To: Design. Subject: kick-off, foldable GPS camera quadcopter

Our trading partners want a small quadcopter for holiday and hobby filming, which people carry in a day bag. It should fold, fly steadily by satellite position and bring home 4K video. We plan 50,000 a year. It sells at the cheap end, so cost matters in every choice.

Targets:
- Take-off mass under 250 g with battery, because many countries ease their rules below that limit.
- Hovers for about 17 minutes (0.29 h) on one charge in still air.
- Full thrust of 8 N in all, to cope with gusts.
- Folds by hand, without tools and with nothing taken off, to within 165 x 120 x 75 mm, propellers included.
- The camera keeps its horizon while the craft banks up to 25 degrees. It can look from 15 degrees above level to straight down.
- A hard landing puts 12 N on one foot, upward or sideways. The craft must fly on afterwards.
- The battery comes out by hand, yet stays in against a pull of 24 N. It charges outside the craft from a standard USB-C cable, whose plug body may be up to 12.35 x 6.5 mm.
- The owner can replace a broken propeller with one hand tool.
- Outdoor use in fair weather. It need not stand rain.

We are a toy maker: we mould plastic and assemble by hand. Our mould shop can build side-acting tools, but each one adds cost and cycle time, so use them only where a shape can't be had otherwise. Our lines have screwdrivers, soldering irons and glue dispensers, and no welding equipment for plastics. Motors, cells, camera and radio modules are bought in.

Please come back with a layout, the main load cases, and an honest list of what is tight.

**Design reasoning**

**Two hundred and fifty grams and seventeen minutes**

Mass and flying time pull against each other, so I settle them first. At 249 g the craft weighs 2.44 N, and each rotor hovers with 0.61 N. I estimate 32 W in hover. Over 0.29 h that is 9.3 Wh. Two 1,500 mAh lithium cells in series hold 7.4 V x 1.5 Ah = 11.1 Wh, which leaves 16% unused. Cells a third larger would add 19 g and break the mass limit at once. Cells of 1,100 mAh hold only 8.1 Wh, less than the flight takes.

Rotor size follows from the same sum. I take 134 mm. Hover power rises roughly as the diameter falls, so 100 mm rotors would need about a third more and end the flight near 13 minutes.

**Getting four rotors into a bag**

The motors stand 200 mm apart across and 157.5 mm along, which leaves 23 mm between the front and rear discs. The arms are 85.5 mm long from hinge to motor. Folded, the front ones reach back past the rear hinges and the rear ones forward past the front hinges, so they have to pass each other.

With all four at one level they would lie side by side. That adds a 20 mm motor cup on each flank to a width of 84 mm: 124 mm before any blade is counted. Instead I set the front hinges 32 mm above the rear ones. The folded rear rotors then slip under the head with about 2 mm to spare. The price is a long front leg, 38 mm. The tail needs none, and stands on two pads under the belly.

A one-piece propeller, turned along the body, would stretch the folded craft to about 233 mm. So each rotor has two blades on loose upright pivots, 4.7 mm from the shaft. Spin throws them straight, and a finger folds them.

**Hinges that hold in flight and give way in a crash**

Each arm turns 116 degrees on a 3 mm steel shoulder screw, which also ties its two cheeks together. A spring presses an acetal cam onto a nylon ring with two teeth. The spring's rate is 6.5 N/mm and it is squeezed 2.7 mm, so it gives 17.5 N. On 45-degree flanks at 4.4 mm radius, with friction of 0.2, that holds 17.5 x 4.4 x 1.5 = 115 N mm, about 0.12 N m. Motor torque and drag ask some 0.03 N m. A rigid lock would be stronger, but then a tree could break the arm; here the arm folds.

A sideways landing toward the open stop can't fold the arm. It puts 12 N x 90 mm = 1.08 N m on a stop 8.2 mm from the pin. That is 130 N on 3.6 x 3 mm, or 12 MPa of pressure, which ABS bears; the bending of the stop, 1.4 mm thick, isn't in that sum. An upward 12 N gives the hinge the same moment, and the screw's ends, 11.5 mm apart, take up to 94 N each. At the front the upper cheek is a bridge of glass-filled nylon, and a cross wall ties it down to the hull. It also carries the satellite module, whose antenna has only the plastic top cover above it.

The arms carry wires, so they are hollow. As an open channel, an arm would twist about a hundred times as easily as a closed box. I therefore mould a channel in PA6-GF30 and bond a closing shell into it. With 0.9 mm walls, 12 N sideways on the foot makes 0.55 N m of twist, and the arm turns about 1 degree.

**Rotors**

I buy 1403 outrunners of 2,750 rpm a volt and drive the blades directly. By my estimate a rotor needs 18.4 mN m for 2 N at 13,200 rpm. The motor gives 20 at peak and 10 continuously. Hover, at 7,300 rpm, takes 18.4 x (7,300/13,200)² = 5.6 mN m. So hover is comfortable and full thrust is for bursts. Two small ball bearings carry each shaft.

A blade of 1.1 g, with its centre of mass 31 mm from the shaft, pulls with about 75 N at 14,000 rpm. On a 3.2 mm screw shoulder and 4 mm of boss that is 6 MPa. The blades are PA6-GF30 too, in two hands.

Four motors at 6 A and 2 A for the rest make 26 A. Cells, protection board and plug are rated for 30 A.

**Camera under the nose**

Three stabilised axes would be smoother, but I have no grams for a third motor and its bracket. Roll and tilt keep the horizon, and the craft itself turns for yaw. Each axis has a small direct motor of 1 mN m, 2 at peak. The camera weighs 6 g, so a balance error of 1 mm asks only 0.06 mN m. Its leads, passing through the hollow tilt axle, ask about 0.2. A ball bearing of 6 x 10 x 2.5 mm carries that side.

The gimbal stands on four silicone dampers. I aim at 65 Hz, about half the rotors' 122 turns a second in hover.

**Battery**

The pack forms the rear part of the body's top. It slides in from behind on two rails until a spring-loaded barb rises behind it. The barb bears 24 N on 7 x 1.4 mm, or 2.4 MPa. The pull also tips the latch and bends its 3 mm stem with about 22 MPa; acetal yields near 60. A thumb pad lowers it by 1.9 mm. The case is flame-retardant PC-ABS, and the USB-C window in its front wall measures 12.6 x 6.8 mm.

**Moulds, and what they ask**

At 50,000 a year nearly all my own pieces are injection moulded. Most hull parts are ABS with walls of 0.9 to 1.3 mm; arms, legs, blades and the front hinges' bridge are PA6-GF30. Most walls have 0.8 degrees of draft or more, and gates on fitting faces are set back 0.5 mm so that their marks stay clear. I allow slides where a groove, a side window or an upright face needs one: the battery's shell and tray, the yoke and the gimbal's carrier. Most screws are 1.7 mm thread-forming ones in cored bosses. The heat sink is sawn from an aluminium extrusion, springs are coiled from wire and foams die-cut.

**Wires, and the order they dictate**

Three phase wires run through each arm and round a drum at the hinge. Folding winds on about 10 mm, so each bundle has a slack loop in the hull. The front arms also carry lamp wires and an antenna lead down to the leg.

The arms are finished first, with motors, springs and cams inside. Into the frame go the detent rings, motor board and latch. The rear arms follow and the battery deck closes over them; then come gimbal, front arms, bridge, visor and top cover. Through the belly's opening we solder the arm wires, screw up the flight board and push its plugs home. The belly cover then closes the hull with four screws, so service starts there. An optical-flow camera looks down through it and helps to hold position low down. Slots in it cool the video module's heat sink.

**Against the brief**

- Under 250 g: to be tested, with about 1 g in hand. The pieces come to about 240 g before wiring; with wires, copper, solder and glue I expect 248 to 249 g. Each craft has to be weighed.
- Hover of 17 minutes: to be tested; by my estimate it leaves 16% in the cells.
- Full thrust of 8 N: four times 2 N by calculation on fresh cells, with only 8% of motor torque in hand; to be tested, and worked out for low cells.
- Folded size: met, 148 x 107 x 65 mm over the blades. The rear arms must fold first, with their rotors turned slightly outward.
- Camera: met, 30 degrees of roll each way, 20 up and 90 down. How well the dampers quiet the picture is to be tested.
- Satellite position and 4K video: receiver, compass, 4K camera and recorder are in the model; how steadily the craft holds its place and films is to be tested in flight.
- Landing of 12 N: to be tested. The leg bears it: 12 N x 39 mm makes about 8 MPa at its root, against some 100 for PA6-GF30. The stop's bending has to be worked out, and the stop thickened if it yields; the arm's root, with its opening for the wires, and the hinge's cheeks need a drop test. Missed for a push the folding way: the arm gives way at about 1.3 N on the foot and has to be opened again. Before the craft goes on sale, the front hinges need a catch that a finger releases and that otherwise lets go only above 12 N x 90 mm = 1.08 N m, nine times what the detent holds. Its shape, its place in the hinge and the way it lets go at that load have still to be worked out, and the model doesn't have it yet. Its grams must be saved elsewhere.
- Battery: met for hand release and, by calculation, for 24 N. The largest USB-C plug body has little more than 0.1 mm of room a side, so that fit is to be tested on moulded cases.
- Propeller change: met, one screw a blade and a 1.5 mm hexagon key. The screws are set with thread lock, so spares need it too. I pack each spare blade with a new screw, its thread coated with dry lock, and the leaflet tells the owner to throw the old screw away: refitted with the key alone, it could work loose and throw the blade.
- Fair weather: not shown for heat. On a hot day, with the rotors still, the video module's 1.6 W may need a larger sink, which has to be calculated. With open vents, rain stays excluded.
- Cost: not costed; parts and moulds must be priced before tools are ordered.

One more weak spot: the tilting camera comes within 4 mm of flat ground, and within about 2 mm when it is also rolled 30 degrees, so long grass will touch it at take-off. That stays open: the controller must hold the camera level, 9 mm up, until the craft has climbed, and longer grass needs a mat.

design.py (build123d, millimetres) builds the pieces and their assembly, and ends with product, the parts list, where each made piece names the folder of its shop programs. Its other words: bodies: what moves as one, the first standing still; joins: how the copies of a body hold; joints: a tree, each at 0 in the pose drawn; stops: copies that meet at the end of a range; followers: pushed along until they touch; springs: their two ends; cables: drawn only; order: each copy with the way it comes from, and how far; show: about six seconds of the product at work; yearly: how many are made in a year; spec: the ratings, loads, sizes and flows of such a product; drives: what moves each axis; balances: it walks, flies, swims or balances. Part 1 of 3:

FILE: design.py
"""Folding GPS camera quadcopter. The nose points to -y; the craft's left is +x."""
import functools
import math

from build123d import *


WALL, FRAME_WALL = 1.1, 1.3
SKIN = 0.9  # of the top cover and the battery's shell
DRAFT = math.tan(math.radians(0.8))
GATE_SUNK = 0.5  # a gate on a fitting face lies so far back, and its mark stays clear

# Layout. A hinge's zero is the underside of its arm's root.
HINGE_X, HINGE_Y = 26, 36
FRONT_Z, REAR_Z = 40.3, 8.3
ARM, SWEEP = 85.5, 30
FOLD = 116
ROTOR_ANGLE = 31
LAGS = {"front": (4, -3), "rear": (5, 5)}

# Hull. Outlines are corners (x, y, radius) of the left half; profiles are (y, z).
BELLY_Z, TUB_TOP, SEAM_Y, SEAM_LEAN = 3, 38, -10.7, 0.35
DECK_TOP, PARTING = 24, 47.5  # the seams under the battery and the top cover
CROWN_Y, CROWN_Z, CROWN_ALONG, CROWN_ACROSS = -43, 57, 335, 130
HEAD = ((14.7, -88.7, 13), (30, -79.3, 7), (33.2, -28, 7), (18.3, -5, 6))
HEAD_EDGE, HEAD_LEAN, HEAD_RAKE = 4, 0.06, (0.45, 0)
PAN = ((14.7, -88.7, 2), *HEAD[1:])
CHIN = ((-92, 41.4), (-79, 41.4), (-41, 35), (0, 35))
TUB = ((21.3, -39.3, 5), (21.3, 49, 8.2))
TUB_LEAN = 1.7
PACK = ((21.3, -30, 9), TUB[1])
PACK_EDGE, PACK_LEAN, PACK_RAKE = 6.5, 0.05, (0, 0.09)
SHOULDER = ((15, 17.3, 2), (33.7, 27.2, 4), (33.7, 43.8, 9), (21, 50.5, 3), (15, 39, 2))
SHOULDER_EDGE, SHOULDER_LEAN, SHOULDER_BLEND, CHEEK_Y = 1.7, 0.6, 1.6, 31.2
VISOR = ((-92, 44), (-81, 43.8), (-78.3, 45), (-75.3, PARTING), (-80, 51.2), (-92, 51))
VISOR_SUNK, VISOR_WALL = 0.3, 1.8
LENS_AT, LENS_D = 9.6, 6.6  # along the nose's bevel from its corner
LENS_SEAT, LENS_RIM = -0.7, -0.15
GIMBAL_OPENING = ((10.5, -80.6, 2), (10.5, -76, 1.5), (17.6, -76, 2), (17.6, -49.8, 2), (8.7, -49.8, 1.5), (8.7, -41.3, 1.5))
BELLY_OPENING = (12.25, -33.4, 36.8)  # half width, from y, to y; it passes the flight board and bares the phase pads
BELLY_COVER = ((17.3, -34.6, 3), (17.3, -27.5, 2), (13.5, -25, 2), (13.5, 15.5, 2), (17.3, 18, 2), (17.3, 24, 2), (13.5, 26.5, 2), (13.5, 38, 3))  # it has an ear for each screw
BELLY_T = 1

# Thread-forming screws and their bosses
SCREW_D, SCREW_L, PILOT, CLEAR, BOSS, WELL = 1.7, 6, 1.3, 1.9, 3.6, 3.6
COVER_SCREWS = ((12.5, -83.2), (26, -49.5))
COVER_SCREW_Z = 44
SHOULDER_SCREW, SHOULDER_SCREW_Z = (22.5, 45.6), 15.9
BRIDGE_FRONT_SCREW, BRIDGE_REAR_SCREW = (19.3, -45), (9.6, -14.8)
STACK_X, STACK_YS = 14.3, (-30.5, -5, 21)
DECK_SCREWS = ((STACK_X, STACK_YS[1]), (STACK_X, STACK_YS[2]), (12.5, 41))
BELLY_SCREWS = ((STACK_X, STACK_YS[0]), (STACK_X, STACK_YS[2]))
BOARD_SCREW_L, FLIGHT_SCREWS, FLIGHT_CLEAR = 5, ((9.2, -17.9), (9.2, 33.4)), 2.2
FLIGHT_PEGS, FLIGHT_PEG_D, FLIGHT_PEG_L = ((-5.8, -17.9), (5.8, 33.4)), 1.5, 3.8  # they find the flight board before its link meets the header
GPS_Y, GPS_SCREWS = -31, ((11.5, -9.5), (11.5, 9.5))
CROSS_WALL_Y, CROSS_WALL_NOTCH = GPS_Y + GPS_SCREWS[0][1], (8.5, 40)  # half width and sill of the notch that the nose's leads pass

# Inside
BOARD, BOARD_CORNER = 0.8, 2
FLIGHT_Z, FLIGHT = 10.2, (12, -27, 36.5)  # half width, from y, to y
ESC_Z, ESC = 15.5, (17, -34, 26)
DECK_Z, DECK_SIDE, DECK_HALF = 19.2, 18.35, 19.5
BAY_Z = DECK_Z + WALL
LIP_X, LIP_Z, LIPS = 17, 22.65, ((1, 13), (27, 38))
LIP_RAMP, RAIL_RAMP, NOSE_RAMP = (2.5, 0.8), (3.5, 1.2), (2, 1)  # length and rise of the battery's lead-ins
TRAY_X, RAIL_X, TRAY_END, TRAY_FLOOR = 16.75, 18.15, 44.5, 1
PACK_LAP, PACK_STOPS = 2.5, (-3, 18, 37)
CELL, CELL_Y = (30, 50, 9.5), 17.8
PACK_BOARD_Z, PACK_BOARD, PACK_SCREW, USB_X = 42.6, (18.4, 19, 0.8), (16.2, 2.6), 12.6  # the board's half width, length and thickness
PLUG_Z, PLUG_EAR = 43.4, 1.2
LATCH_Y, LATCH_TRAVEL, LATCH_SEAT, LATCH_T = 43, 1.9, 12, 1.3
LATCH_WING = (7.5, LATCH_Y + 2)  # half width, rear face
LATCH_ROOM, LATCH_GUIDE = 0.4, 0.1  # from the barb's face to the battery's end, and to the deck's edge that guides it
LATCH_FACE = TRAY_END + LATCH_ROOM
GATE_WINDOW, SHUT_OFF = (3, 25.6), math.tan(math.radians(5))  # half width and top of the window at the bulkhead's foot; the lean of its sides
THUMB_Y, THUMB_STEP, THUMB_STEPS = 50.3, (1.3, 1.6), 3
SWITCH_H, SWITCH_TRAVEL, BUTTON_GAP, BUTTON_SUNK = 5, 0.25, 0.3, 0.4
VIDEO, VIDEO_Y, VIDEO_STRIP = (21, 28, 2.6), -1.2, 4.5  # its sockets lie on a strip ahead of the shield
SINK_FINS, SINK_FIN, SINK_BASE, SINK_H = 8, 0.9, 0.9, 4
SINK_PITCH, SINK_L, SINK_Y = (VIDEO[0] - SINK_FIN) / (SINK_FINS - 1), VIDEO[1] - VIDEO_STRIP, VIDEO_Y + VIDEO_STRIP / 2
VENT, VENT_YS = (1.7, 11), (-17.6, -5.4, 6.8)
FLOW_Y, BUTTON_Y, LINK_Y = 17.8, 26.5, 8
GYRO_AT, BAROMETER_AT, FOAM, FOAM_CORNER = (1, 31.5), (-4.2, 32), (5, 6, 3), 1
COMPASS, COMPASS_Y, COMPASS_PEG = (14, 4.6, 0.8), -83.3, (5.5, 1.3)
PAD_AT = (12, 42.2)
PHASE_PADS = {"front": [(x, -32) for x in (9, 6, 3)], "rear": [(x, 24) for x in (9, 6, 3)]}
LAMP_PADS = ((11.55, -27.4), (11.55, -25.7))
SUPPLY_PAD = (2.4, -15)
SOCKETS, SOCKET_Y = {"satellite": (-5.1, 6), "gimbal": (5.6, 7)}, FLIGHT[1] + 0.6  # x and ways, under the board; their mouths

# Arms. Rows are (along, half width, underside, top, top chamfer).
ARM_HALF = 5
ARM_WALL, ARM_SPLIT = 0.9, 2.1  # the seam over the closing shell
ROOT_D, ROOT_H = 13.4, 9.7
ROOT_ROOF, ROOT_FLANK, CUP_FLOOR = 1.6, 1.7, 1.2
STOP_LAND = (ARM_SPLIT, ARM_SPLIT + 3)  # where arm and stop meet face to face
CUP_D, CUP_BOTTOM, CUP_TOP, CUP_SEAT, CUP_EDGE = 20.2, -1.6, 9, 7.3, 0.4
BARS = {"front": ((0, 5, 0, 9.7, 0.3), (14, 5, 0, 9.7, 0.3), (20, 5, 0, 10.5, 1.4), (71, 5, 0, 10.5, 1.4), (73.5, 5.3, -0.3, 9, 0.3), (78.6, 7.2, -1.6, 9, 0.3)),
        "rear": ((0, 5, 0, 9.7, 0.3), (15.5, 5, 0, 9.7, 0.3), (21, 5, -1.5, 10.2, 1.4), (71, 5, -1.5, 10.2, 1.4), (73.5, 5.3, -0.7, 9, 0.3), (78.6, 7.2, -1.2, 9, 0.3))}
ARM_SCREW, ARM_SCREW_Z = 12, 1.5  # it holds the closing shell against the detent's spring while the adhesive cures
TONGUE, TONGUES = (0.8, 1.3), {"front": ((19, 35), (57, 70)), "rear": ((22, 28), (42, 48), (63, 69))}  # of the closing shell, inside the arm's walls
DRUM_D, DRUM_BORE, DRUM_Z = 9, 7.4, 3.35  # the wall between the wires and the spring
WIRE_MOUTH = {"front": 62, "rear": 43}  # half the angle of the root's opening for the wires
CUP_SCREW_R, CUP_SCREW_ANGLES = 6.2, (120, 240)
WINDOW_AT, WINDOW_L, WINDOW_H, LAMP_PEG, LAMP_PEG_D, LAMP_GAP = 45.8, 17, 3.3, 7.6, 1.3, 1.3
LEG_TOP = ((-0.4, -6.2, 1), (7.7, -4.4, 1.6), (9.4, 0, 4), (7.7, 4.4, 1.6), (-0.4, 6.2, 1))
LEG_TIP = ((0.5, -5, 1), (6.7, -3.4, 1.6), (7.9, 0, 4), (6.7, 3.4, 1.6), (0.5, 5, 1))
SOLE = 0.7

# Hinge. A shoulder screw is its pin and ties both cheeks together against the detent's spring
PIN_D, PIN_THREAD, PIN_NECK, PIN_HEAD, CHEEK = 3, 3, (1.5, 0.6), (4.4, 1), 1.5
INSERT_D, INSERT_L = 3, 3  # heat-set insert M2
SEAT_Z, SEAT_IN, SEAT_OUT, SEAT_ROOT = -0.2, 4.3, 5.4, -4.75
RING_T, RING_COLLAR, RING_LUG = 0.9, 3.4, (3.9, 2, 1.2)  # the detent ring; inner radius, width and depth of its lugs
RING_Z = SEAT_Z - RING_T
PIN_L = ROOT_H - RING_Z + CHEEK
# Detent: the spring's 18 N on 45 degree flanks hold 0.12 N m, against 0.03 of motor torque and drag; a harder knock folds the arm and spares it
TOOTH_H, TOOTH_LAND, TOOTH_FLANK = 1.1, 8, 14  # height; degrees of its crest and of each flank
TOOTH_TRIM = 0.15  # the ring's teeth end so far short of that height: on their crest the cam stays clear of the arm's drum
CAM_D, CAM_T, CAM_LIFT = 11.1, 2.3, 0.5  # the cam stays so far up its flank, and presses the arm to its stop
CAM_LEAD = TOOTH_FLANK * CAM_LIFT / TOOTH_H
CAM_LUG, KEYWAY_FLOOR = (6.5, 1.6), 0.8  # radius and width; the floor keeps the cam in the loose arm
HUB_D = 5
HINGE_SPRING = {"wire": 0.8, "outer": 7.1, "active_coils": 2.5, "free_length": 8.2, "fitted_length": round(ROOT_H - ROOT_ROOF - SEAT_Z - CAM_LIFT - CAM_T, 2)}
LATCH_SPRING = {"wire": 0.45, "outer": 4.2, "active_coils": 5, "free_length": 8.4, "fitted_length": round(DECK_Z - LATCH_T - LATCH_SEAT, 2)}
BRIDGE_Z, BRIDGE_T = FRONT_Z + ROOT_H, 1
BRIDGE = ((22.5, -47.6, 2), (30.2, -40, 2), (30.2, -33, 2), (19.5, -24, 3), (13, -12.5, 2))

# Motors and blades. Blade rows are (along, leading y, leading z, trailing y, trailing z, thickness).
BELL_D, BELL_BOTTOM, BELL_TOP, BASE_D, BASE_T = 17, 2.6, 10.4, 18.2, 2.2
MOTOR_SCREW_R, MOTOR_SCREW_ANGLES = 5.5, (60, 180, 300)
PIVOT_R, BOSS_D, BOSS_H, BOSS_FLOOR, BOSS_FOOT = 4.7, 6.4, 6.2, 4, (5.2, 1.2)
BLADE_HEAD = (4.2, 1.2)
SHOULDER_D, SHOULDER_L, BLADE_THREAD = 3.2, BOSS_FLOOR + 0.2, 2.6  # the shoulder's face bears a blade's 75 N of pull at full speed
BLADE = ((2, -2.1, 4.3, 2.1, 3.1, 1.9), (5, -4.6, 5.3, 4.3, 2.6, 1.8), (9, -6.7, 6.4, 6.2, 1.9, 1.4), (15, -7.6, 6.9, 8.1, 1.1, 1.1), (23, -7.8, 6.6, 9.5, 1.1, 0.95),
         (34, -7.7, 5.8, 9.3, 1.8, 0.9), (46, -6.9, 5.3, 7.6, 2.8, 0.9), (55, -5.9, 5.2, 5.2, 3.7, 0.9), (62.5, -4.7, 5.4, 2.1, 4.6, 0.9))
BLADE_CAMBER = 0.04
BLADE_TAIL, BLADE_BEVEL, BLADE_EDGE = 0.8, 0.6, 0.3  # the section stays thick enough to fill, then a bevel runs down to the trailing edge
AEROFOIL = ((0, 0), (0.04, 0.62), (0.16, 0.95), (0.36, 0.99), (0.64, 0.66), (1, 0))  # share of the chord, share of the thickness
BLADE_SWING = (-119.6, 122.4)  # of a clockwise blade from straight out, until it meets the other

# Gimbal
TILT_Y, GIMBAL_Z = -68, 17
CAMERA = ((6.9, -7.7, 2.5), (9.8, -4.9, 2.5), (9.8, 4.9, 2.5), (6.9, 7.7, 2.5))
CAMERA_FRONT, CAMERA_BACK, GLASS_Z = 11.3, 8, 10.3
GLASS = ((4.6, -3.9, 1.5), (6.6, -2, 1.5), (6.6, 2, 1.5), (4.6, 3.9, 1.5))
SENSOR_Z, CAMERA_SCREWS = -3.8, ((5.6, 4), (-5.6, -4))
YOKE_IN, YOKE_OUT, DRUM_R, TAIL_R, TAIL_AT, TAIL_RISE = 10.5, 16, 6.3, 3.6, 12.5, 5
CROSSBAR = (13.6, 16)  # behind the tilt axis
POD_D, POD_L, POD_BASE, POD_SCREW, POD_SHAFT = 10.6, 5.4, 1.4, 3, 2.5  # gimbal motor
POD_GRIP, GLUE = 1.12, 0.1  # under the roll motor's screws; the play of a glued seat
AXLE_D, BEARING_D, BEARING_W = 6, 10, 2.5  # ball bearing MR106
DAMPERS, DAMPER_SEAT, DAMPER_H, DAMPER_NECK = ((23.3, -74), (23.3, -57)), 43.2, 3.6, 3
DAMPER_TAILS = (1.3, 5, 2.6)  # diameter, length below and above; each is pulled through its hole by these
DAMPER_WAIST = 1.5  # four of these in silicone of 30 Shore A carry the gimbal at 65 Hz, half the rotors' rate in hover
CARRIER_Z, CARRIER_T = DAMPER_SEAT + DAMPER_H, 1.2
ROLL_BASE_Y = TILT_Y + CROSSBAR[1] + POD_L


# ---------------------------------------------------------------- shapes that the pieces share

def both(half):
    """The whole of an outline or a pattern from its left half."""
    return [*half, *((-x, *rest) for x, *rest in reversed(half))]


def polar(r, angle):
    return r * math.cos(math.radians(angle)), r * math.sin(math.radians(angle))


def outline(corners, inset=0.0, z=0.0):
    """A closed wire through corners (x, y, radius), counter-clockwise, moved inward by inset."""
    points, bends, edges = [Vector(x, y, z) for x, y, _ in corners], [], []
    for k, (_, _, r) in enumerate(corners):
        a, b = (points[k] - points[k - 1]).normalized(), (points[(k + 1) % len(points)] - points[k]).normalized()
        turn = math.atan2(a.cross(b).Z, a.dot(b))
        inward = Vector(0, 0, 1).cross(a + b).normalized()
        tip = points[k] + inward * (inset / math.cos(turn / 2))
        r = max(r - math.copysign(1, turn) * inset, 0.15) if r else 0
        reach = r * abs(math.tan(turn / 2))
        bends.append((tip - a * reach, tip + inward * math.copysign(r / math.cos(turn / 2) - r, turn), tip + b * reach))
    for k, bend in enumerate(bends):
        if corners[k][2]:
            edges.append(Edge.make_three_point_arc(*bend))
        edges.append(Edge.make_line(bend[2], bends[(k + 1) % len(bends)][0]))
    return Wire(edges)


def stack(corners, *levels):
    """The outline lofted through levels (z, inset): a wall with its draft and chamfers."""
    return Solid.make_loft([outline(corners, inset, z) for z, inset in levels], ruled=True)


def rectangle(x0, x1, y0, y1, r=0):
    (x0, x1), (y0, y1) = sorted((x0, x1)), sorted((y0, y1))
    return [(x0, y0, r), (x1, y0, r), (x1, y1, r), (x0, y1, r)]


def brick(x0, x1, y0, y1, z0, z1, r=0):
    return Solid.extrude(Face(outline(rectangle(x0, x1, y0, y1, r), 0, z0)), (0, 0, z1 - z0))


def rib(x0, x1, y0, y1, root, tip, r=0):
    """A block of this size at its tip, with draft toward its root."""
    return stack(rectangle(x0, x1, y0, y1, r), (root, -DRAFT * abs(tip - root)), (tip, 0))


def peg(x, y, z0, z1, d0, d1=None):
    at = Plane((x, y, z0), z_dir=(0, 0, math.copysign(1, z1 - z0)))
    return Solid.make_cone(d0 / 2, d1 / 2, abs(z1 - z0), at) if d1 else Solid.make_cylinder(d0 / 2, abs(z1 - z0), at)


def post(x, y, root, tip, d):
    """A round boss or core of diameter d at its tip, with draft toward its root."""
    return peg(x, y, root, tip, d + 2 * DRAFT * abs(tip - root), d)


def pilot(x, y, mouth, end):
    """The cored hole that a thread-forming screw runs into."""
    return peg(x, y, mouth, end, PILOT + 0.01 * abs(end - mouth), PILOT - 0.01 * abs(end - mouth))


def rod(start, way, length, d):
    return Solid.make_cylinder(d / 2, length, Plane(start, z_dir=way))


def across(profile, half=60):
    """A profile (y, z) drawn out along x."""
    return Solid.extrude(Face(Wire.make_polygon([(-half, y, z) for y, z in profile])), (2 * half, 0, 0))


def turned(*profile):
    """A profile (r, z) revolved about z."""
    return Solid.revolve(Face(Wire.make_polygon([(r, 0, z) for r, z in profile])), 360, Axis.Z)


def pair(*solids):
    return [*solids, *(s.mirror(Plane.YZ) for s in solids)]


def around(solid, count, start=0):
    return [solid.rotate(Axis.Z, start + 360 * k / count) for k in range(count)]


def cut(*solids):
    add(list(solids), mode=Mode.SUBTRACT)


def crown(under):
    """All below the one doubly curved surface that runs over the head and the battery."""
    top, r, half = CROWN_Z - under, CROWN_ACROSS - under, 45
    edge = top - r + math.sqrt(r * r - half * half)
    arc = Edge.make_three_point_arc((-half, CROWN_Y, edge), (0, CROWN_Y, top), (half, CROWN_Y, edge))
    sides = Wire.make_polygon([(half, CROWN_Y, edge), (half, CROWN_Y, 0), (-half, CROWN_Y, 0), (-half, CROWN_Y, edge)], close=False)
    axis = Axis((0, CROWN_Y, CROWN_Z - CROWN_ALONG), (1, 0, 0))
    return Solid.revolve(Face(Wire([arc, *sides.edges()])).rotate(axis, -20), 32, axis)


@functools.cache
def domed(half, z, lean, rake, edge, under=0.0):
    """The outline at z, leaning in up to the crown, with a rounded edge; its last corner leans further by rake (x, y). under: so far below its skin."""
    x, y, r = half[-1]
    sections = [outline(both([*half[:-1], (x - rake[0] * up, y - rake[1] * up, r)]), under + up * lean, z + up) for up in (-3, CROWN_Z + 1 - z)]
    solid = (Solid.make_loft(sections, ruled=True) & crown(under)).solid()
    top = max(solid.faces().filter_by(GeomType.PLANE, reverse=True), key=lambda f: f.area)
    return solid.fillet(edge - under, top.edges())


def head(under=0.0):
    return domed(HEAD, PARTING, HEAD_LEAN, HEAD_RAKE, HEAD_EDGE, under)


def pack(under=0.0):
    return domed(PACK, DECK_TOP, PACK_LEAN, PACK_RAKE, PACK_EDGE, under)


def above_chin(under):
    return across([*((y, z + under) for y, z in CHIN), (0, 70), (CHIN[0][0], 70)])


def pan(under, top):
    """The lower part of the head."""
    return (stack(both(PAN), (33, under + (PARTING - 33) * 0.04), (top, under + (PARTING - top) * 0.04)) & above_chin(under)).solid()


def tub(under, top):
    start = [(BELLY_Z + under, TUB_LEAN + under)] if under else [(BELLY_Z, TUB_LEAN + 0.8), (BELLY_Z + 0.8, TUB_LEAN)]
    return stack(both(TUB), *start, (DECK_TOP, under), (top, under - DRAFT * (top - DECK_TOP)))


NOSE_FLOOR = CHIN[0][1] + FRAME_WALL
CAP_Z = REAR_Z + ROOT_H + 0.15  # where a shoulder's cap meets the frame


def shoulder(under, top):
    start = [(BELLY_Z + under, 0.25 + under)] if under else [(BELLY_Z, 1), (BELLY_Z + 0.8, 0.25)]
    return stack(SHOULDER, *start, (top, under))


def shoulder_room(under, top):
    """The hollow round a rear hinge, behind the closed cheek that the folded arm lies on."""
    return (shoulder(under, top) & rib(0, 40, CHEEK_Y - WALL + under, 60, 40, BELLY_Z)).solid()


def at_hinge(solid, end):
    """A feature drawn about a hinge (arm along x, folding counter-clockwise), put at the left one of that end."""
    front = solid.moved(Location((HINGE_X, -HINGE_Y, FRONT_Z), -SWEEP))
    return front if end == "front" else front.mirror(Plane.XZ).moved(Pos(0, 0, REAR_Z - FRONT_Z))


def swing(z0, z1, land, reach=30):
    """The room that an arm sweeps, open toward z1. Its two flanks are the arm's stops; they have no draft between the two levels of land."""
    ahead, aside = Vector(*polar(reach, FOLD)), Vector(*polar(ARM_HALF, FOLD + 90))
    corners = [(0, -ARM_HALF, 0), (reach, -ARM_HALF, 0), (*polar(1.3 * reach, FOLD / 2), 0), (*tuple(ahead + aside)[:2], 0), (aside.X, aside.Y, 0)]
    levels = {z0: DRAFT * abs(land[0] - z0), land[0]: 0, land[1]: 0, z1: -DRAFT * abs(z1 - land[1])}
    return stack(corners, *levels.items()).fuse(post(0, 0, z1, z0, ROOT_D + 0.4)).solid()


def teeth(angle, z):
    """Two opposite wedges with radial flanks, which the detent's teeth and the cam's grooves share: they meet face to face."""
    def sector(up):
        half = TOOTH_LAND / 2 + TOOTH_FLANK * (1 - up / TOOTH_H)
        return Wire.make_polygon([(*polar(r, angle + a), z + up) for r, a in ((2.9, -half), (7, -half), (7, half), (2.9, half))])
    return around(Solid.make_loft([sector(-0.1), sector(TOOTH_H)], ruled=True), 2)


def ring_lugs(more=0.0):
    """The detent ring's two keys, or with more their notches; its teeth lie along x, and z = 0 is its seat."""
    inner, wide, deep = RING_LUG
    return around(rib(-wide / 2 - more, wide / 2 + more, inner - 3 * more, SEAT_OUT - 0.1 + 6 * more, 0.3, -deep - 3 * more), 2)


def web(a, b, thick, root, tip):
    """A wall from point a to point b."""
    run = Vector(*b) - Vector(*a)
    return Plane(a, x_dir=run.normalized()) * rib(0, run.length, -thick / 2, thick / 2, root, tip)


# ---------------------------------------------------------------- hull

def frame_cuts():
    """Open upward: the battery bay, the visor's seat, the arm slots, the seats of the detent rings and the caps, and the latch's notch."""
    bay = across([(SEAM_Y - 0.05, DECK_TOP), (70, DECK_TOP), (70, 70), (SEAM_Y - 0.7, 70)])
    visor = across([*VISOR[:4], (VISOR[3][0], 70), (VISOR[0][0], 70)])
    seat = [post(0, 0, SEAT_Z + 0.5, RING_Z, 2 * SEAT_OUT + 0.25), *(lug.moved(Location((0, 0, RING_Z), FOLD / 2)) for lug in ring_lugs(0.05))]
    slots = [at_hinge(swing(SEAT_Z, 30, STOP_LAND).fuse(*seat).solid(), end) for end in ("front", "rear")]
    cap = stack(SHOULDER, (CAP_Z, -0.1), (30, -0.1 - DRAFT * (30 - CAP_Z)))
    mouth = rib(-DECK_HALF, DECK_HALF, LATCH_Y, 55, 30, BAY_Z - 0.2)
    notch = rib(-4.2, 4.2, LATCH_Y + 3.2, 55, 30, DECK_Z - LATCH_T - LATCH_TRAVEL)
    return [bay, visor, *pair(*slots, cap), mouth, notch]


def frame_hollows():
    # cored from below are the wells of the cover's and the caps' screws, the dampers' towers, the rear hinges' seats and cheeks, and the pilots in the belly
    wells = [post(x, y, 30, COVER_SCREW_Z, WELL) for x, y in both(COVER_SCREWS)] + pair(post(*SHOULDER_SCREW, 0, SHOULDER_SCREW_Z, WELL - 0.2))
    towers = [post(x, y, 30, DAMPER_SEAT - 1, 5.4) for x, y in both(DAMPERS)]
    pilots = [pilot(x, y, BELLY_Z - 0.5, BELLY_Z + 4.6) for x, y in both(BELLY_SCREWS)] + [pilot(x, y, FLIGHT_TOP - 0.2, BRACKET_TOP) for x, y in both(FLIGHT_SCREWS)]
    seat = post(HINGE_X, HINGE_Y, 0, REAR_Z + RING_Z - CHEEK, PIN_HEAD[0] + 1)
    cheek = stack([(20, 22.2, 0.5), (31.7, 28.4, 0.4), (31.7, CHEEK_Y - WALL, 0.4), (20, CHEEK_Y - 2 * WALL, 0.5)], (0, 0), (REAR_Z + SEAT_Z - WALL, 0.1))
    return [*wells, *towers, *pilots, *pair(seat, cheek), belly_opening()]


FLIGHT_TOP, BRACKET_TOP = FLIGHT_Z + BOARD, ESC_Z - 0.2


def belly_opening():
    half, y0, y1 = BELLY_OPENING
    return stack(rectangle(-half, half, y0, y1, 2), (BELLY_Z - 1, -DRAFT * (FLIGHT_TOP - BELLY_Z + 1)), (FLIGHT_TOP, 0))


def flight_brackets():
    # they reach in over the belly's opening, and the flight board is screwed up against them
    (front, rear), floor, low = FLIGHT_SCREWS, BELLY_Z + WALL / 2, FLIGHT_TOP - 0.5
    arms = [web(front, (16.3, front[1]), WALL, floor, BRACKET_TOP - 0.6), web(rear, (rear[0], 40), FRAME_WALL, floor, BRACKET_TOP - 0.6)]
    bosses = [post(x, y, low, BRACKET_TOP, BOSS) for x, y in FLIGHT_SCREWS]
    return [*pair(*arms, *bosses), *(rib(x - math.copysign(0.9, x), x + math.copysign(2.2, x), y - 0.95, y + 0.95, low, FLIGHT_TOP + 1.3, 0.8) for x, y in FLIGHT_PEGS)]


def frame_towers():
    towers = [post(x, y, 33, COVER_SCREW_Z + 1, WELL + 2.1) for x, y in both(COVER_SCREWS)] + [post(x, y, 33, DAMPER_SEAT, 7.4) for x, y in both(DAMPERS)]
    # the cross wall runs from flank to flank under the bridge, and takes the front arms' moment down to the tub
    inner, outer, tower = (GPS_SCREWS[0][0], CROSS_WALL_Y), BRIDGE_FRONT_SCREW, COVER_SCREWS[1]
    toward, (half, sill) = Vector(*tower) - Vector(*outer), CROSS_WALL_NOTCH
    short = tuple(Vector(*tower) - toward.normalized() * 2.3)[:2]
    walls = [web((half, CROSS_WALL_Y), inner, WALL, 33, BRIDGE_Z - 0.3), web(inner, outer, WALL, 33, BRIDGE_Z - 0.3), web(outer, short, WALL, 33, BRIDGE_Z - 0.6),
             web(tower, (31.2, tower[1]), WALL, 33, COVER_SCREW_Z + 0.7)]
    return [(t & above_chin(WALL / 2)).solid() for t in (*towers, *pair(*walls), web((-half - 0.5, CROSS_WALL_Y), (half + 0.5, CROSS_WALL_Y), WALL, 33, sill))]


def make_frame():
    floor, boss_z = BELLY_Z + WALL / 2, ESC_Z + BOARD
    with BuildPart() as frame:
        add(pan(0, PARTING))
        add([tub(0, TUB_TOP), *pair(shoulder(0, CAP_Z))])
        cut(pan(FRAME_WALL, PARTING + 1), tub(FRAME_WALL, TUB_TOP + 1), *pair(shoulder_room(WALL, CAP_Z + 0.5)))
        # the arms' stop posts, and the seat of each hinge: a wall that carries the detent ring, round the screw's boss
        open_stop = rib(6.4, 10, -ARM_HALF - 1.4, 0.5 - ARM_HALF, -6, ROOT_H + 1)
        folded_stop = rib(20.25, 23, -15.5, SEAM_Y, 34, PARTING + 1)
        cap_tower = post(*SHOULDER_SCREW, floor, CAP_Z, WELL + 2.1).fuse(rib(17.8, 21, 42.4, 45, floor, CAP_Z), peg(19.6, 45, floor, CAP_Z, 1.2))
        in_pan = [(p & pan(WALL / 2, PARTING)).solid() for p in (folded_stop, at_hinge(open_stop, "front"))]
        in_shoulder = [(p & shoulder(WALL / 2, CAP_Z)).solid() for p in (at_hinge(open_stop, "rear"), cap_tower)]
        add(pair(*in_pan, *in_shoulder))
        for end in ("front", "rear"):
            levels = SEAT_ROOT, SEAT_Z
            ring = post(0, 0, *levels, 2 * SEAT_OUT) - post(0, 0, SEAT_Z + 0.1, SEAT_ROOT - 0.1, 2 * SEAT_IN - 0.1)
            tie = rib(3, 6.3, -3.4, 3.4, *levels) if end == "front" else rib(3, 6.9, -3.4, 1.6, SEAT_ROOT, RING_Z).fuse(rib(-4.8, 4.3, 1, 5.2, SEAT_ROOT, RING_Z))
            ties = tie.rotate(Axis.Z, SWEEP).cut(post(0, 0, SEAT_Z + 0.1, SEAT_ROOT - 0.1, 2 * SEAT_IN + 0.6)).solids()
            if end == "front":
                boss = post(0, 0, *levels, 2 * INSERT_D).fuse(*(web(polar(4.8, a), polar(-4.8, a), 1, *levels) for a in (0, 90))).solid()
                ties = [(at_hinge(t, end) & pan(WALL / 2, PARTING)).solid() for t in ties]
            else:
                boss, ties = post(0, 0, *levels, 2 * SEAT_IN + 0.2), [at_hinge(t, end) for t in ties]
            add(pair(at_hinge(ring, end), at_hinge(boss, end), *ties))
        cut(*frame_cuts())
        # posts for the motor board, the deck, the bridge and the latch
        posts = [*((STACK_X, y, floor, ESC_Z) for y in STACK_YS), (*DECK_SCREWS[2], floor, boss_z), (*BRIDGE_FRONT_SCREW, 36.2, BRIDGE_Z),
                 (GPS_SCREWS[0][0], CROSS_WALL_Y, 35.8, BRIDGE_Z)]
        ties = [rib(STACK_X, 19.2, y - 0.5, y + 0.5, floor, ESC_Z - 3) for y in STACK_YS[:2]]
        add([*pair(*(post(x, y, z0, z1, BOSS) for x, y, z0, z1 in posts), *ties), post(0, LATCH_Y, floor, LATCH_SEAT, 5.4), *frame_towers(), *flight_brackets()])
        hinge_holes = at_hinge(peg(0, 0, RING_Z - INSERT_L - 0.2, 0, INSERT_D), "front"), at_hinge(peg(0, 0, SEAT_ROOT, 0, PIN_D + 0.1), "rear")
        cut(*pair(*(pilot(x, y, z1, z1 - 5.6) for x, y, _, z1 in posts), *hinge_holes),
            post(0, LATCH_Y, LATCH_SEAT + 1, BELLY_Z + WALL, 3.15), *frame_hollows())
        cut(*(peg(x, y, COVER_SCREW_Z - 1, PARTING, CLEAR) for x, y in both(COVER_SCREWS)), *(peg(x, y, 40, PARTING, DAMPER_NECK) for x, y in both(DAMPERS)))
        cut(*(peg(x, y, DAMPER_SEAT - 0.5, DAMPER_SEAT + 0.1, DAMPER_NECK - 0.2, DAMPER_NECK + 0.7) for x, y in both(DAMPERS)))
        cut(*pair(peg(*SHOULDER_SCREW, SHOULDER_SCREW_Z - 1, DECK_TOP, CLEAR)))
        cut(stack(both(GIMBAL_OPENING), (34, 0), (44, -10 * DRAFT)))
        # pegs that guide the flight board and locate the compass
        r, tip = FLIGHT_PEG_D / 2, FLIGHT_TOP - FLIGHT_PEG_L
        add([turned((0, tip), (r - 0.4, tip), (r - 0.04, tip + 1), (r, FLIGHT_TOP), (0, FLIGHT_TOP)).moved(Pos(x, y)) for x, y in FLIGHT_PEGS])
        add(pair(post(COMPASS_PEG[0], COMPASS_Y, NOSE_FLOOR - 0.3, NOSE_FLOOR + 1.2, COMPASS_PEG[1] - 0.15)))
    return frame.part


def cover_cuts():
    """Open downward: the visor's seat and the arm slots, which are higher where the folded arm passes."""
    visor = across([(VISOR[0][0], 30), (VISOR[3][0], 30), *VISOR[3:]])
    low, high = (swing(z, -5, (z, z)) for z in (ROOT_H + 0.15, BARS["front"][2][3] + 0.2))
    return [visor, *pair(at_hinge(low, "front"), at_hinge((high - peg(0, 0, -6, 12, 26, 27)).solid(), "front"))]


def make_top_cover():
    with BuildPart() as cover:
        add(head() & across([(-95, PARTING), (SEAM_Y - 0.05, PARTING), (SEAM_Y - 0.25, 60), (-95, 60)]))
        cut(head(SKIN) & across([(-95, 40), (SEAM_Y - 1.05, 40), (SEAM_Y - 1.35, 60), (-95, 60)]))
        cut(*cover_cuts())
        add([(post(x, y, 58, COVER_SCREW_Z + 1, BOSS) & head(SKIN / 2).fuse(peg(x, y, 40, 46, 6))).solid() for x, y in both(COVER_SCREWS)])
        cut(*(pilot(x, y, COVER_SCREW_Z, COVER_SCREW_Z + SCREW_L + 0.6) for x, y in both(COVER_SCREWS)))
    return cover.part


def lens_seat():
    """The plane of the left lens on the visor's bevel: x along the bevel, z outward."""
    corner, along = Vector(*HEAD[0][:2], PARTING), (Vector(*HEAD[1][:2]) - Vector(*HEAD[0][:2])).normalized()
    out = Vector(along.Y, -along.X)
    return Plane(corner + along * LENS_AT - out * VISOR_SUNK, x_dir=along, z_dir=out)


def visor_band(outer, inner):
    return stack(both(HEAD), (40, outer), (54, outer)) - stack(both(HEAD), (39, inner), (55, inner))


def make_visor():
    with BuildPart() as visor:
        add(visor_band(VISOR_SUNK, VISOR_SUNK + VISOR_WALL) & across(VISOR))
        add(brick(-8, 8, HEAD[0][1] + FRAME_WALL + 0.25, HEAD[0][1] + FRAME_WALL + 1.35, NOSE_FLOOR + GATE_SUNK, 44.9))  # tongue behind the frame's lip
        cut(brick(-14.5, 14.5, -92, -84, 45, 46, 0))  # air intake
        pocket = stack([(-5.6, -3.2, 0.8), (5.4, -3.2, 1), (7.6, -0.3, 0.8), (4.6, 3.2, 1), (-3.2, 3.2, 2)], (-0.4, 0.4), (0.2, -0.2))
        cut(*pair(lens_seat() * pocket, lens_seat() * peg(0, 0, LENS_SEAT, 0.2, LENS_D - 1.2, LENS_D + 0.6)))
        # the ribs beside each lens
        strokes = [stack(rectangle(-0.25, 0.25, -length, length), (-0.5, -0.35), (-0.05, 0.1)).moved(Location((x, -0.7, 0), -20)) for x, length in ((4.3, 1.5), (5.7, 1))]
        add(pair(*(lens_seat() * s for s in strokes)))
    return visor.part


def make_corner_lens():
    r = LENS_D / 2
    with BuildPart() as lens:
        with BuildSketch(Plane.XZ):
            with BuildLine():
                Polyline((0.3, 0.65), (0, 0.65), (0, LENS_SEAT), (r - 0.6, LENS_SEAT), (r - 0.05, LENS_RIM), (r - 0.05, 0.5), (r - 0.7, 0.6), (r - 1.1, 0.35), (r - 1.6, 0.35))
                RadiusArc((r - 1.6, 0.35), (0.3, 0.65), -5)
            make_face()
        revolve(axis=Axis.Z)
    return lens.part


def bulkhead():
    """The wall ahead of the battery; it leans forward by its draft."""
    levels = ((DECK_Z, DECK_HALF - 0.1, SEAM_Y), (PARTING, DECK_HALF + 0.2, SEAM_Y - SEAM_LEAN))
    return Solid.make_loft([outline(rectangle(-x, x, y - WALL, y), 0, z) for z, x, y in levels], ruled=True)


def cap_room(under):
    levels = (CAP_Z - 2, under - SHOULDER_LEAN / 3), (DECK_TOP - under - 0.8, under + SHOULDER_LEAN), (DECK_TOP - under, under + SHOULDER_LEAN + 0.8)
    return (stack(SHOULDER, *levels) & rib(DECK_SIDE + under, 40, 10, 60, CAP_Z - 3, DECK_TOP)).solid()


def shoulder_blend():
    """The cove between a shoulder's top and the battery's flank; its crest is blunt."""
    r, x, inset = SHOULDER_BLEND, TUB[1][0] + 0.25, SHOULDER_LEAN + SHOULDER_EDGE + 0.1
    strip = rib(x, x + 0.7 + r, 10, 60, DECK_TOP - 0.5, DECK_TOP + 0.8 * r) - rod((x + 0.8 + r, 0, DECK_TOP + r), (0, 1, 0), 70, 2 * r - 0.04)
    return (strip & stack(SHOULDER, (DECK_TOP - 0.5, inset - 1), (DECK_TOP + r, inset + 2.6))).solid()


def lip_windows():
    # under each lip that the battery's rails run beneath; the lip's rear end is a ramp
    (run, rise), windows = LIP_RAMP, []
    for y0, y1 in LIPS:
        under = across([(y0 - 1, 0), (y1 + run / 4, 0), (y1 + run / 4, LIP_Z + 1.25 * rise), (y1 - run, LIP_Z), (y0 - 1, LIP_Z)])
        windows.append((rib(LIP_X - 0.1, DECK_SIDE + 0.04, y0 - 0.1, y1 + 0.1, CAP_Z - 1, DECK_TOP) & under).solid())
    return pair(*windows)


def deck_wells():
    return [post(x, y, BAY_Z + 1, ESC_Z + BOARD + 1.1, WELL) for x, y in both(DECK_SCREWS)]


def plug_notch():
    return rib(-6.3, 6.3, SEAM_Y - 3, SEAM_Y + 1, PARTING + 1, PLUG_Z + 0.2)


def gate_window():
    # the gate marks on the battery's nose stand in it, so that the battery goes fully home
    (half, top), foot = GATE_WINDOW, DECK_Z - 1
    return stack(rectangle(-half, half, SEAM_Y - 2 * WALL, SEAM_Y), (foot, -SHUT_OFF * (top - foot)), (top, 0))


def deck_floor(z0, z1):
    inset = TUB[0][0] - DECK_HALF
    return (stack(both(TUB), (z0, inset), (z1, inset)) & brick(-30, 30, SEAM_Y - 0.5, 60, 0, 30)).solid()


def make_deck():
    """Floor and rails of the battery bay, with the bulkhead and the caps of both shoulders."""
    boss_z, top = ESC_Z + BOARD, REAR_Z + ROOT_H
    with BuildPart() as deck:
        add(deck_floor(DECK_Z, BAY_Z))
        add([bulkhead(), *pair(rib(DECK_SIDE + 0.06, DECK_HALF - 0.06, SEAM_Y - 0.5, 22, BAY_Z, DECK_TOP))])
        cap = stack([(x, y, max(r, 3)) for x, y, r in SHOULDER], (CAP_Z, 0), (DECK_TOP, SHOULDER_LEAN))
        cap = cap.fillet(SHOULDER_EDGE, cap.edges().group_by(Axis.Z)[-1]) & rib(DECK_SIDE + 0.06, 40, 10, 60, CAP_Z, DECK_TOP + 0.5)
        add(pair(cap.solid(), shoulder_blend()))
        cut(*pair(cap_room(WALL)))
        roof = DECK_TOP - WALL / 2
        webs = [rib(HINGE_X - 6.6, HINGE_X + 6.9, HINGE_Y - 0.5, HINGE_Y + 0.5, roof, top), rib(HINGE_X - 0.5, HINGE_X + 0.5, HINGE_Y - 6.4, HINGE_Y + 6.4, roof, top)]
        add(pair(post(HINGE_X, HINGE_Y, roof, top, 2 * INSERT_D), *((w & cap_room(WALL / 2)).solid() for w in webs)))
        add(pair((post(*SHOULDER_SCREW, roof, CAP_Z, BOSS + 1.6) & cap_room(WALL / 2)).solid()))
        cut(*pair(peg(HINGE_X, HINGE_Y, top - 1, top + INSERT_L + 1, INSERT_D), pilot(*SHOULDER_SCREW, CAP_Z, SHOULDER_SCREW_Z + SCREW_L + 0.6)))
        add(pair(*(brick(LIP_X, DECK_SIDE + 0.5, y0, y1, LIP_Z, DECK_TOP) for y0, y1 in LIPS)))
        cut(*lip_windows())
        # screw wells, and the bosses that carry the bridge and the battery plug
        add([post(x, y, DECK_Z + 0.5, boss_z, WELL + 2) for x, y in both(DECK_SCREWS)])
        cut(*deck_wells(), *(peg(x, y, 10, BAY_Z, CLEAR) for x, y in both(DECK_SCREWS)))
        x, y = BRIDGE_REAR_SCREW
        seat = BRIDGE_Z - PLUG_EAR
        add(pair(post(x, y, seat, seat - 5.4, BOSS), rib(x - 0.5, x + 0.5, y, SEAM_Y - 0.9, PARTING, seat - 5.4)))
        cut(*pair(pilot(x, y, seat, seat - 4.4)), plug_notch(), gate_window())
        cut(brick(-3.8, 3.8, LATCH_FACE - LATCH_GUIDE, 55, 10, 30), *(brick(-10.6, 10.6, y, y + 7, 10, 30, 1.5) for y in (-4, 5, 14, 23, 32)))  # for the latch's barb, and to lighten it
        half, behind = LATCH_WING
        add(pair(rib(4.3, half, behind + 0.2, behind + 1.8, DECK_Z + 0.5, boss_z)))  # behind the latch's wings, to bear the battery's pull
    return deck.part


def make_hinge_bridge():
    # upper cheek of both front hinges; it carries the satellite module
    top = BRIDGE_Z + BRIDGE_T
    with BuildPart() as bridge:
        add(stack(both(BRIDGE), (BRIDGE_Z, 0), (top, 0.05)))
        add(pair(post(HINGE_X, -HINGE_Y, top, BRIDGE_Z + CHEEK, 5.2)))
        front, rear = ((x, GPS_Y + y) for x, y in GPS_SCREWS)
        add(pair(post(*rear, BRIDGE_Z, BRIDGE_Z - 4.4, BOSS), rib(15, 15.8, -39, -20, BRIDGE_Z, BRIDGE_Z - 1.2)))
        cut(brick(-8.5, 8.5, GPS_Y - 10.5, GPS_Y + 9, 40, 60, 1.5), *pair(peg(HINGE_X, -HINGE_Y, 40, 60, PIN_D + 0.1)))
        cut(*pair(peg(*rear, 40, 60, PILOT)), *(peg(x, y, 40, 60, CLEAR) for x, y in both([front, BRIDGE_FRONT_SCREW, BRIDGE_REAR_SCREW])))
    return bridge.part


def make_belly_cover():
    # it has three cooling slots under each channel of the heat sink, the flow camera's eye and the power button's dish
    half, y0, y1 = BELLY_OPENING
    bottom = BELLY_Z - BELLY_T
    with BuildPart() as cover:
        add(stack(both(BELLY_COVER), (bottom, 0.4), (bottom + 0.4, 0.02), (BELLY_Z, 0)))
        tongues = [rectangle(half - 1.3, half, y0 + 2, y1 - 2), rectangle(-8, 8, y0, y0 + 1.3), rectangle(-8, 8, y1 - 1.3, y1)]
        left, front, rear = (stack(t, (BELLY_Z, 0), (BELLY_Z + 1, 0.02), (BELLY_Z + 1.4, 0.2)) for t in tongues)
        add([*pair(left), front, rear])
        with BuildSketch(Plane.XY.offset(bottom)):
            with Locations(*((0, y) for y in VENT_YS)):
                with GridLocations(SINK_PITCH, 0, SINK_FINS - 1, 1):
                    SlotOverall(VENT[1], VENT[0], rotation=90)
            with Locations((0, BUTTON_Y)):
                Circle(3.15)
            with Locations(*both(BELLY_SCREWS)):
                Circle(CLEAR / 2)
        extrude(amount=BELLY_T, mode=Mode.SUBTRACT)
        cut(peg(0, FLOW_Y, bottom, BELLY_Z, 6.4, 4.6), peg(0, BUTTON_Y, bottom, bottom + BUTTON_SUNK, 8.6, 6.2))
        cut(*(peg(x, y, bottom, bottom + 0.65, 3.2, CLEAR) for x, y in both(BELLY_SCREWS)))
    return cover.part


def make_power_button():
    # its flange lies on the belly cover, and z = 0 is the cover's inside
    tip, face = FLIGHT_Z - SWITCH_H - BUTTON_GAP - BELLY_Z, BUTTON_SUNK - BELLY_T
    with BuildPart() as button:
        add(turned((0, face), (2.75, face), (2.97, face + 0.2), (3, 0), (4, 0), (4, 0.9), (1.5, 0.9), (1.45, tip), (0, tip)))
    return button.part


# ---------------------------------------------------------------- battery

SKIRT_Z = DECK_TOP + 0.15


def behind_seam(under, z0):
    return across([(SEAM_Y + under, z0), (60, z0), (60, 60), (SEAM_Y + under + 0.4, 60)])


PACK_BOARD_Y, PACK_BOARD_TOP = SEAM_Y + 1.5, PACK_BOARD_Z + PACK_BOARD[2]


def pack_windows():
    # for the power contacts, and for the body of a USB-C plug, 12.35 x 6.5 at most
    z = PACK_BOARD_TOP
    usb = Plane((USB_X, SEAM_Y, z + 1.6), x_dir=(1, 0, 0), z_dir=(0, -1, 0)) * brick(-6.3, 6.3, -3.4, 3.4, -1.6, 3, 0.4)
    return [brick(-5.3, 5.3, SEAM_Y - 3, SEAM_Y + 2.5, z + 0.4, z + 4), usb]


def make_battery_shell():
    (x, y), end, side = PACK_SCREW, PACK_BOARD_Y + PACK_BOARD[1] + 0.1, TUB[0][0] - SKIN
    with BuildPart() as shell:
        add(pack() & behind_seam(0, SKIRT_Z))
        cut(pack(SKIN) & behind_seam(SKIN, SKIRT_Z - 1))
        cut(*pack_windows())
        # the protection board is screwed to two bosses, and its rear edge stands against two stepped ribs that take a plug's push; the tray stops on six ribs
        boss = post(x, y, 56, PACK_BOARD_TOP, BOSS).fuse(web((x, y), (side, y), 0.8, 56, PACK_BOARD_TOP + 0.4))
        stop = web((USB_X, end - 3), (USB_X, end + 4), 0.8, 56, PACK_BOARD_TOP).fuse(web((USB_X, end), (USB_X, end + 3.9), 0.75, 56, PACK_BOARD_Z))
        ledges = [rib(side - 0.9, side + 0.3, at - 0.4, at + 0.4, 50, SKIRT_Z + PACK_LAP) for at in PACK_STOPS]
        add(pair(*((s & pack(SKIN / 2)).solid() for s in (boss, stop, *ledges))))
        cut(*pair(pilot(x, y, PACK_BOARD_TOP, PACK_BOARD_Z + BOARD_SCREW_L + 0.6)))
    return shell.part


RAIL_TOP, RAIL_Y = LIP_Z - 0.25, (SEAM_Y + 2.3, 40)


def over_rails():
    """The groove between a rail and the tray's flange; the rail's nose is a ramp."""
    (run, drop), (y0, y1) = RAIL_RAMP, RAIL_Y
    return across([(y0 - 0.1, RAIL_TOP - drop), (y0 + run, RAIL_TOP), (y1 + 0.3, RAIL_TOP), (y1 + 0.3, SKIRT_Z), (y0 - 0.1, SKIRT_Z)])


def make_battery_tray():
    # it closes the shell, holds the cells and has a rail along each side; its nose is bevelled to find the bay
    (run, rise), nose, (y0, y1) = NOSE_RAMP, SEAM_Y + 0.1, RAIL_Y
    top, side = SKIRT_Z + PACK_LAP, SKIN + GLUE / 2
    with BuildPart() as tray:
        add(stack(both([(TRAY_X - rise, nose, 0), (TRAY_X, nose + run, 0), (TRAY_X, TRAY_END, 0.8)]), (BAY_Z, 0), (SKIRT_Z, -0.05)))
        add(stack(both([(RAIL_X - rise, y0, 0), (RAIL_X, y0 + run, 0), (RAIL_X, y1, 1)]), (BAY_Z, 0), (RAIL_TOP + 0.5, 0)) - over_rails())
        cut(across([(nose - run, BAY_Z - rise), (nose + 2 * run, BAY_Z - rise), (nose - run, BAY_Z + 2 * rise)]))
        # its rim laps inside the shell, with room for the adhesive
        add(pack(side) & brick(-30, 30, SEAM_Y + side + 0.03, 60, SKIRT_Z, top))
        cut(stack(both([(TUB[0][0], SEAM_Y + 0.1, 2.5), (TUB[1][0], TUB[1][1] - 0.3, TUB[1][2])]), (SKIRT_Z + WALL, side + 1.15), (top + 0.1, side + 1.12)))
        cut(rib(-TRAY_X + WALL + 0.05, TRAY_X - WALL - 0.05, SEAM_Y + 2.4, TRAY_END - WALL - 0.05, SKIRT_Z + 2, BAY_Z + TRAY_FLOOR, 0.6))
    return tray.part


CELL_PAD, CELL_PAD_CORNER = (30, 20, 2), 2


def make_cell_pad():
    # foam between the upper cell and the protection board; it lets the cells swell by 8%
    with BuildPart() as pad:
        with BuildSketch():
            RectangleRounded(*CELL_PAD[:2], CELL_PAD_CORNER)
        extrude(amount=CELL_PAD[2])
    return pad.part

def thumb_steps():
    """(y, z) down the ridges of the latch's thumb pad."""
    out, down = THUMB_STEP
    return [(THUMB_Y + out * k, DECK_Z - down * (k + low)) for k in range(THUMB_STEPS + 1) for low in (0, 1)]


def make_battery_latch():
    # a barb that springs up behind the battery, and a ridged pad that a thumb presses from behind, under the battery's way
    z, face, (half, behind), steps = DECK_Z - LATCH_T, LATCH_FACE, LATCH_WING, thumb_steps()
    with BuildPart() as latch:
        add(brick(-half, half, LATCH_Y - 3, behind, z, DECK_Z, 0.5))
        add(across([(LATCH_Y, z), (THUMB_Y - 1.5, z), (steps[-1][0] - 1.3, steps[-1][1]), *reversed(steps), (LATCH_Y, DECK_Z)], 4))
        add(across([(face, DECK_Z), (face + 3.4, DECK_Z), (face + 3.4, BAY_Z - 0.3), (face + 0.5, BAY_Z + 1.4), (face, BAY_Z + 1.4)], 3.5))
        add(post(0, LATCH_Y, z, BELLY_Z + WALL + LATCH_TRAVEL, 2.7))
    return latch.part


def spring(sizes):
    with BuildPart() as coil:
        with BuildSketch():
            Circle(sizes["outer"] / 2)
            Circle(sizes["outer"] / 2 - sizes["wire"], mode=Mode.SUBTRACT)
        extrude(amount=sizes["fitted_length"])
    return coil.part


def make_latch_spring():
    return spring(LATCH_SPRING)


# ---------------------------------------------------------------- arms: x along the arm, the hinge at the origin

def bar(rows, under=0.0, low=ARM_SPLIT):
    """The arm's upper shell from low up, or what lies so far under its skin."""
    def section(s, half, _, top, bevel):
        top, bevel = top - under * 1.1, max(bevel - under / 2, 0.25)
        side = [(half - under - DRAFT * (z - ARM_SPLIT), z) for z in (low, top - bevel)]
        side.append((side[1][0] - bevel, top))
        return Wire.make_polygon([(s, y, z) for y, z in both(side)])
    return Solid.make_loft([section(*row) for row in rows], ruled=True)


def keel(rows, under=0.0, high=ARM_SPLIT):
    """The arm's closing shell up to high, or the room in it."""
    def section(s, half, bottom, *_):
        bottom, bevel = bottom + under, 0.7 - under * 0.4
        side = [(half - under + DRAFT * (z - ARM_SPLIT), z) for z in (bottom + bevel, high)]
        return Wire.make_polygon([(s, y, z) for y, z in both([(side[0][0] - bevel, bottom), *side])])
    return Solid.make_loft([section(*row) for row in rows], ruled=True)


def arm_rooms(end, under):
    """The hollows of root, bar and motor cup, all open downward."""
    rows, ceiling = BARS[end][:-1], CUP_SEAT - CUP_FLOOR * under / ARM_WALL
    passage = rib(rows[-1][0] - 1, ARM - 6, under - ARM_HALF + 0.15, ARM_HALF - under - 0.15, -3, ceiling)
    return [post(0, 0, -3, ROOT_H - 1.1 * under, ROOT_D - 2 * under - 2 * DRAFT * (ROOT_H - 1.1)), bar(rows, under, -3), passage,
            post(ARM, 0, -3, ceiling, CUP_D - 2 * under - 0.2)]


def wire_mouth(end):
    # the root's opening, with rounded lips: the wires come round the drum on the leading side, and folding winds them further onto it
    half = WIRE_MOUTH[end]
    side = [(*polar(r, 180 - half - a), bend) for r, a, bend in ((5.3, 11, 0), (6.25, -2.5, 0.5), (8, 18, 0))]
    corners = [(0, 0, 0), *side, (-12, 6, 0), (-12, -6, 0), *((x, -y, bend) for x, y, bend in reversed(side))]
    return stack(corners, (ARM_SPLIT - 1, -DRAFT * (ROOT_H - ROOT_ROOF - ARM_SPLIT + 1)), (ROOT_H - ROOT_ROOF, 0))


def window_notch(hand, more=0.0):
    """The lamp window's outline through the arm's leading wall; hand is 1 on the left arm and -1 on the right."""
    shape = [(-WINDOW_L / 2 - 0.3, -3, 0), (WINDOW_L / 2 + 0.3, -3, 0), (WINDOW_L / 2 - 0.3, WINDOW_H, 1.3), (0.3 - WINDOW_L / 2, WINDOW_H, 1.3)]
    return window_seat(hand) * stack(shape, (-2.5, -more), (2, -more))


def window_seat(hand):
    """Origin at the middle of the window's lower outer edge; y up, z outward."""
    return Plane((WINDOW_AT, -hand * ARM_HALF, ARM_SPLIT), x_dir=(hand, 0, 0), z_dir=(0, -hand, 0))


CUP_RIM = CUP_BOTTOM + WALL
CUP_SCREWS = [polar(CUP_SCREW_R, a) for a in CUP_SCREW_ANGLES]
MOTOR_SCREWS = [polar(MOTOR_SCREW_R, a) for a in MOTOR_SCREW_ANGLES]


def arm(end, hand=0):
    ceiling, under_seat, thick = ROOT_H - ROOT_ROOF, CUP_SEAT - CUP_FLOOR, BARS[end][1][0]
    cup = peg(ARM, 0, CUP_RIM, CUP_TOP, CUP_D + 0.15, CUP_D - 0.15)
    with BuildPart() as shell:
        add([peg(0, 0, ARM_SPLIT, ROOT_H, ROOT_D, ROOT_D - 2 * DRAFT * (ROOT_H - ARM_SPLIT)), bar(BARS[end]), cup.fillet(CUP_EDGE, cup.edges().sort_by(Axis.Z)[-1:])])
        cut(*arm_rooms(end, ARM_WALL), wire_mouth(end), peg(ARM, 0, CUP_SEAT, CUP_TOP + 1, BASE_D + 0.2))
        # roof and flanks are thicker where they bear on the stops
        inner, outer = ARM_HALF - ROOT_FLANK, ARM_HALF - 0.5
        flank = stack([(3.7, outer, 0), (5.5, inner, 1.5), (thick, inner, 0), (thick + 4, outer, 0)], (ARM_SPLIT, 0), (ceiling + 0.3, -0.09))
        add([peg(0, 0, ceiling, ROOT_H - 0.5, ROOT_D - 1), brick(0, thick, 0.6 - ARM_HALF, ARM_HALF - 0.6, ceiling, ROOT_H - 0.5), flank, flank.mirror(Plane.XZ)])
        add([brick(5.5, 11, s * outer, s * ARM_HALF, *STOP_LAND) for s in (1, -1)])
        # the hub on the pin, whose tip stands in the detent ring; the drum round the spring, with a spine to the screw's boss
        drum = post(0, 0, ceiling + 0.3, DRUM_Z, DRUM_D).fuse(web((0, 0), (ARM_SCREW, 0), 1.2, ceiling + 0.3, DRUM_Z + 0.1))
        add(drum - peg(0, 0, DRUM_Z - 0.1, ceiling, DRUM_BORE, DRUM_BORE - 0.12))
        r, tip = HUB_D / 2, RING_Z + 0.2
        add(turned((0, tip), (r - 0.3, tip), (r, tip + 0.4), (r + 0.1, ceiling + 0.3), (0, ceiling + 0.3)))
        add([post(ARM_SCREW, 0, ceiling + 0.3, ARM_SCREW_Z + 1, BOSS - 0.2), *(post(ARM + x, y, under_seat + 0.3, CUP_BOTTOM + 2.5, BOSS - 0.2) for x, y in CUP_SCREWS)])
        r = PIN_D / 2 + 0.05
        cut(turned((0, tip), (r + 0.25, tip), (r + 0.05, tip + 0.3), (r, ROOT_H - 0.3), (r + 0.3, ROOT_H), (0, ROOT_H)))
        cut(pilot(ARM_SCREW, 0, ARM_SCREW_Z, ARM_SCREW_Z + SCREW_L + 0.6), *(pilot(ARM + x, y, 0, CUP_BOTTOM + 1.5 + SCREW_L + 0.5) for x, y in CUP_SCREWS))
        # the motor's seat: three screws, the shaft's end and the phase wires
        cut(*(peg(ARM + x, y, under_seat - 0.1, CUP_TOP, 1.8) for x, y in MOTOR_SCREWS), peg(ARM, 0, under_seat - 0.1, CUP_TOP, 4),
            brick(ARM - 8.85, ARM - 7.35, -2.1, 2.1, under_seat - 0.1, CUP_SEAT + 0.1, 0.6))
        if hand:
            cut(window_notch(hand, 0.05))
    return shell.part


def make_front_left_arm():
    return arm("front", 1)


def make_front_right_arm():
    with BuildPart() as shell:
        add(mirror(make_front_left_arm(), Plane.XZ, mode=Mode.PRIVATE))
    return shell.part


def make_rear_arm():
    return arm("rear")


def arm_well():
    return post(ARM_SCREW, 0, -3, ARM_SCREW_Z, WELL - 0.1)


def keel_room(end, under):
    rows = BARS[end]
    return keel([(CAM_LUG[0] + 1.3, *rows[0][1:]), *rows[1:-1]], under, ARM_SPLIT + 1)


def cam_room():
    """The closing shell's eye round the cam, and the two blind keyways that turn the cam and keep it in."""
    r, half = CAM_LUG[0] + 0.15, CAM_LUG[1] / 2 + 0.08
    return [peg(0, 0, 0, DRUM_Z + 1, CAM_D + 0.25, CAM_D + 0.35), brick(-r - 1, r, -half, half, KEYWAY_FLOOR, DRUM_Z + 1)]


def arm_cover(end):
    # bonded along both walls, it closes the arm to a box, which bears a sideways knock on the leg
    rows, (thick, high) = BARS[end], TONGUE
    wall, floor = ARM_HALF - ARM_WALL - GLUE / 2, rows[2][2] + 0.6
    with BuildPart() as cover:
        add([keel(rows) & brick(0, ARM - 8.7, -20, 20, -5, 5), post(0, 0, ARM_SPLIT, 0, ROOT_D - 0.06)])
        cut(peg(ARM, 0, -5, 5, CUP_D + 0.35), keel_room(end, ARM_WALL))
        add([post(ARM_SCREW, 0, 0.5, ARM_SCREW_Z + 1.5, WELL + 1.8), *(rib(x0, x1, -1.9, 1.9, ARM_SPLIT - 0.5, DRUM_Z - 0.1) for x0, x1 in ((-6.3, -4), (4, 7.6)))])
        for s in (1, -1):
            add([stack(rectangle(x0, x1, s * (wall - thick), s * wall), (floor, 0), (ARM_SPLIT + high - 0.4, 0.03), (ARM_SPLIT + high, 0.2)) for x0, x1 in TONGUES[end]])
            add([brick(x0 + 0.1, x1 - 0.1, s * (wall - 0.2), s * (wall + 0.2), floor + 0.1, ARM_SPLIT) for x0, x1 in TONGUES[end]])
        cut(*cam_room(), arm_well(), *(peg(ARM_SCREW, 0, z, 5, d) for z, d in ((0, CLEAR), (ARM_SCREW_Z + 1, BOSS - 0.1))))
    return cover.part


def make_front_arm_cover():
    return arm_cover("front")


def make_rear_arm_cover():
    return arm_cover("rear")
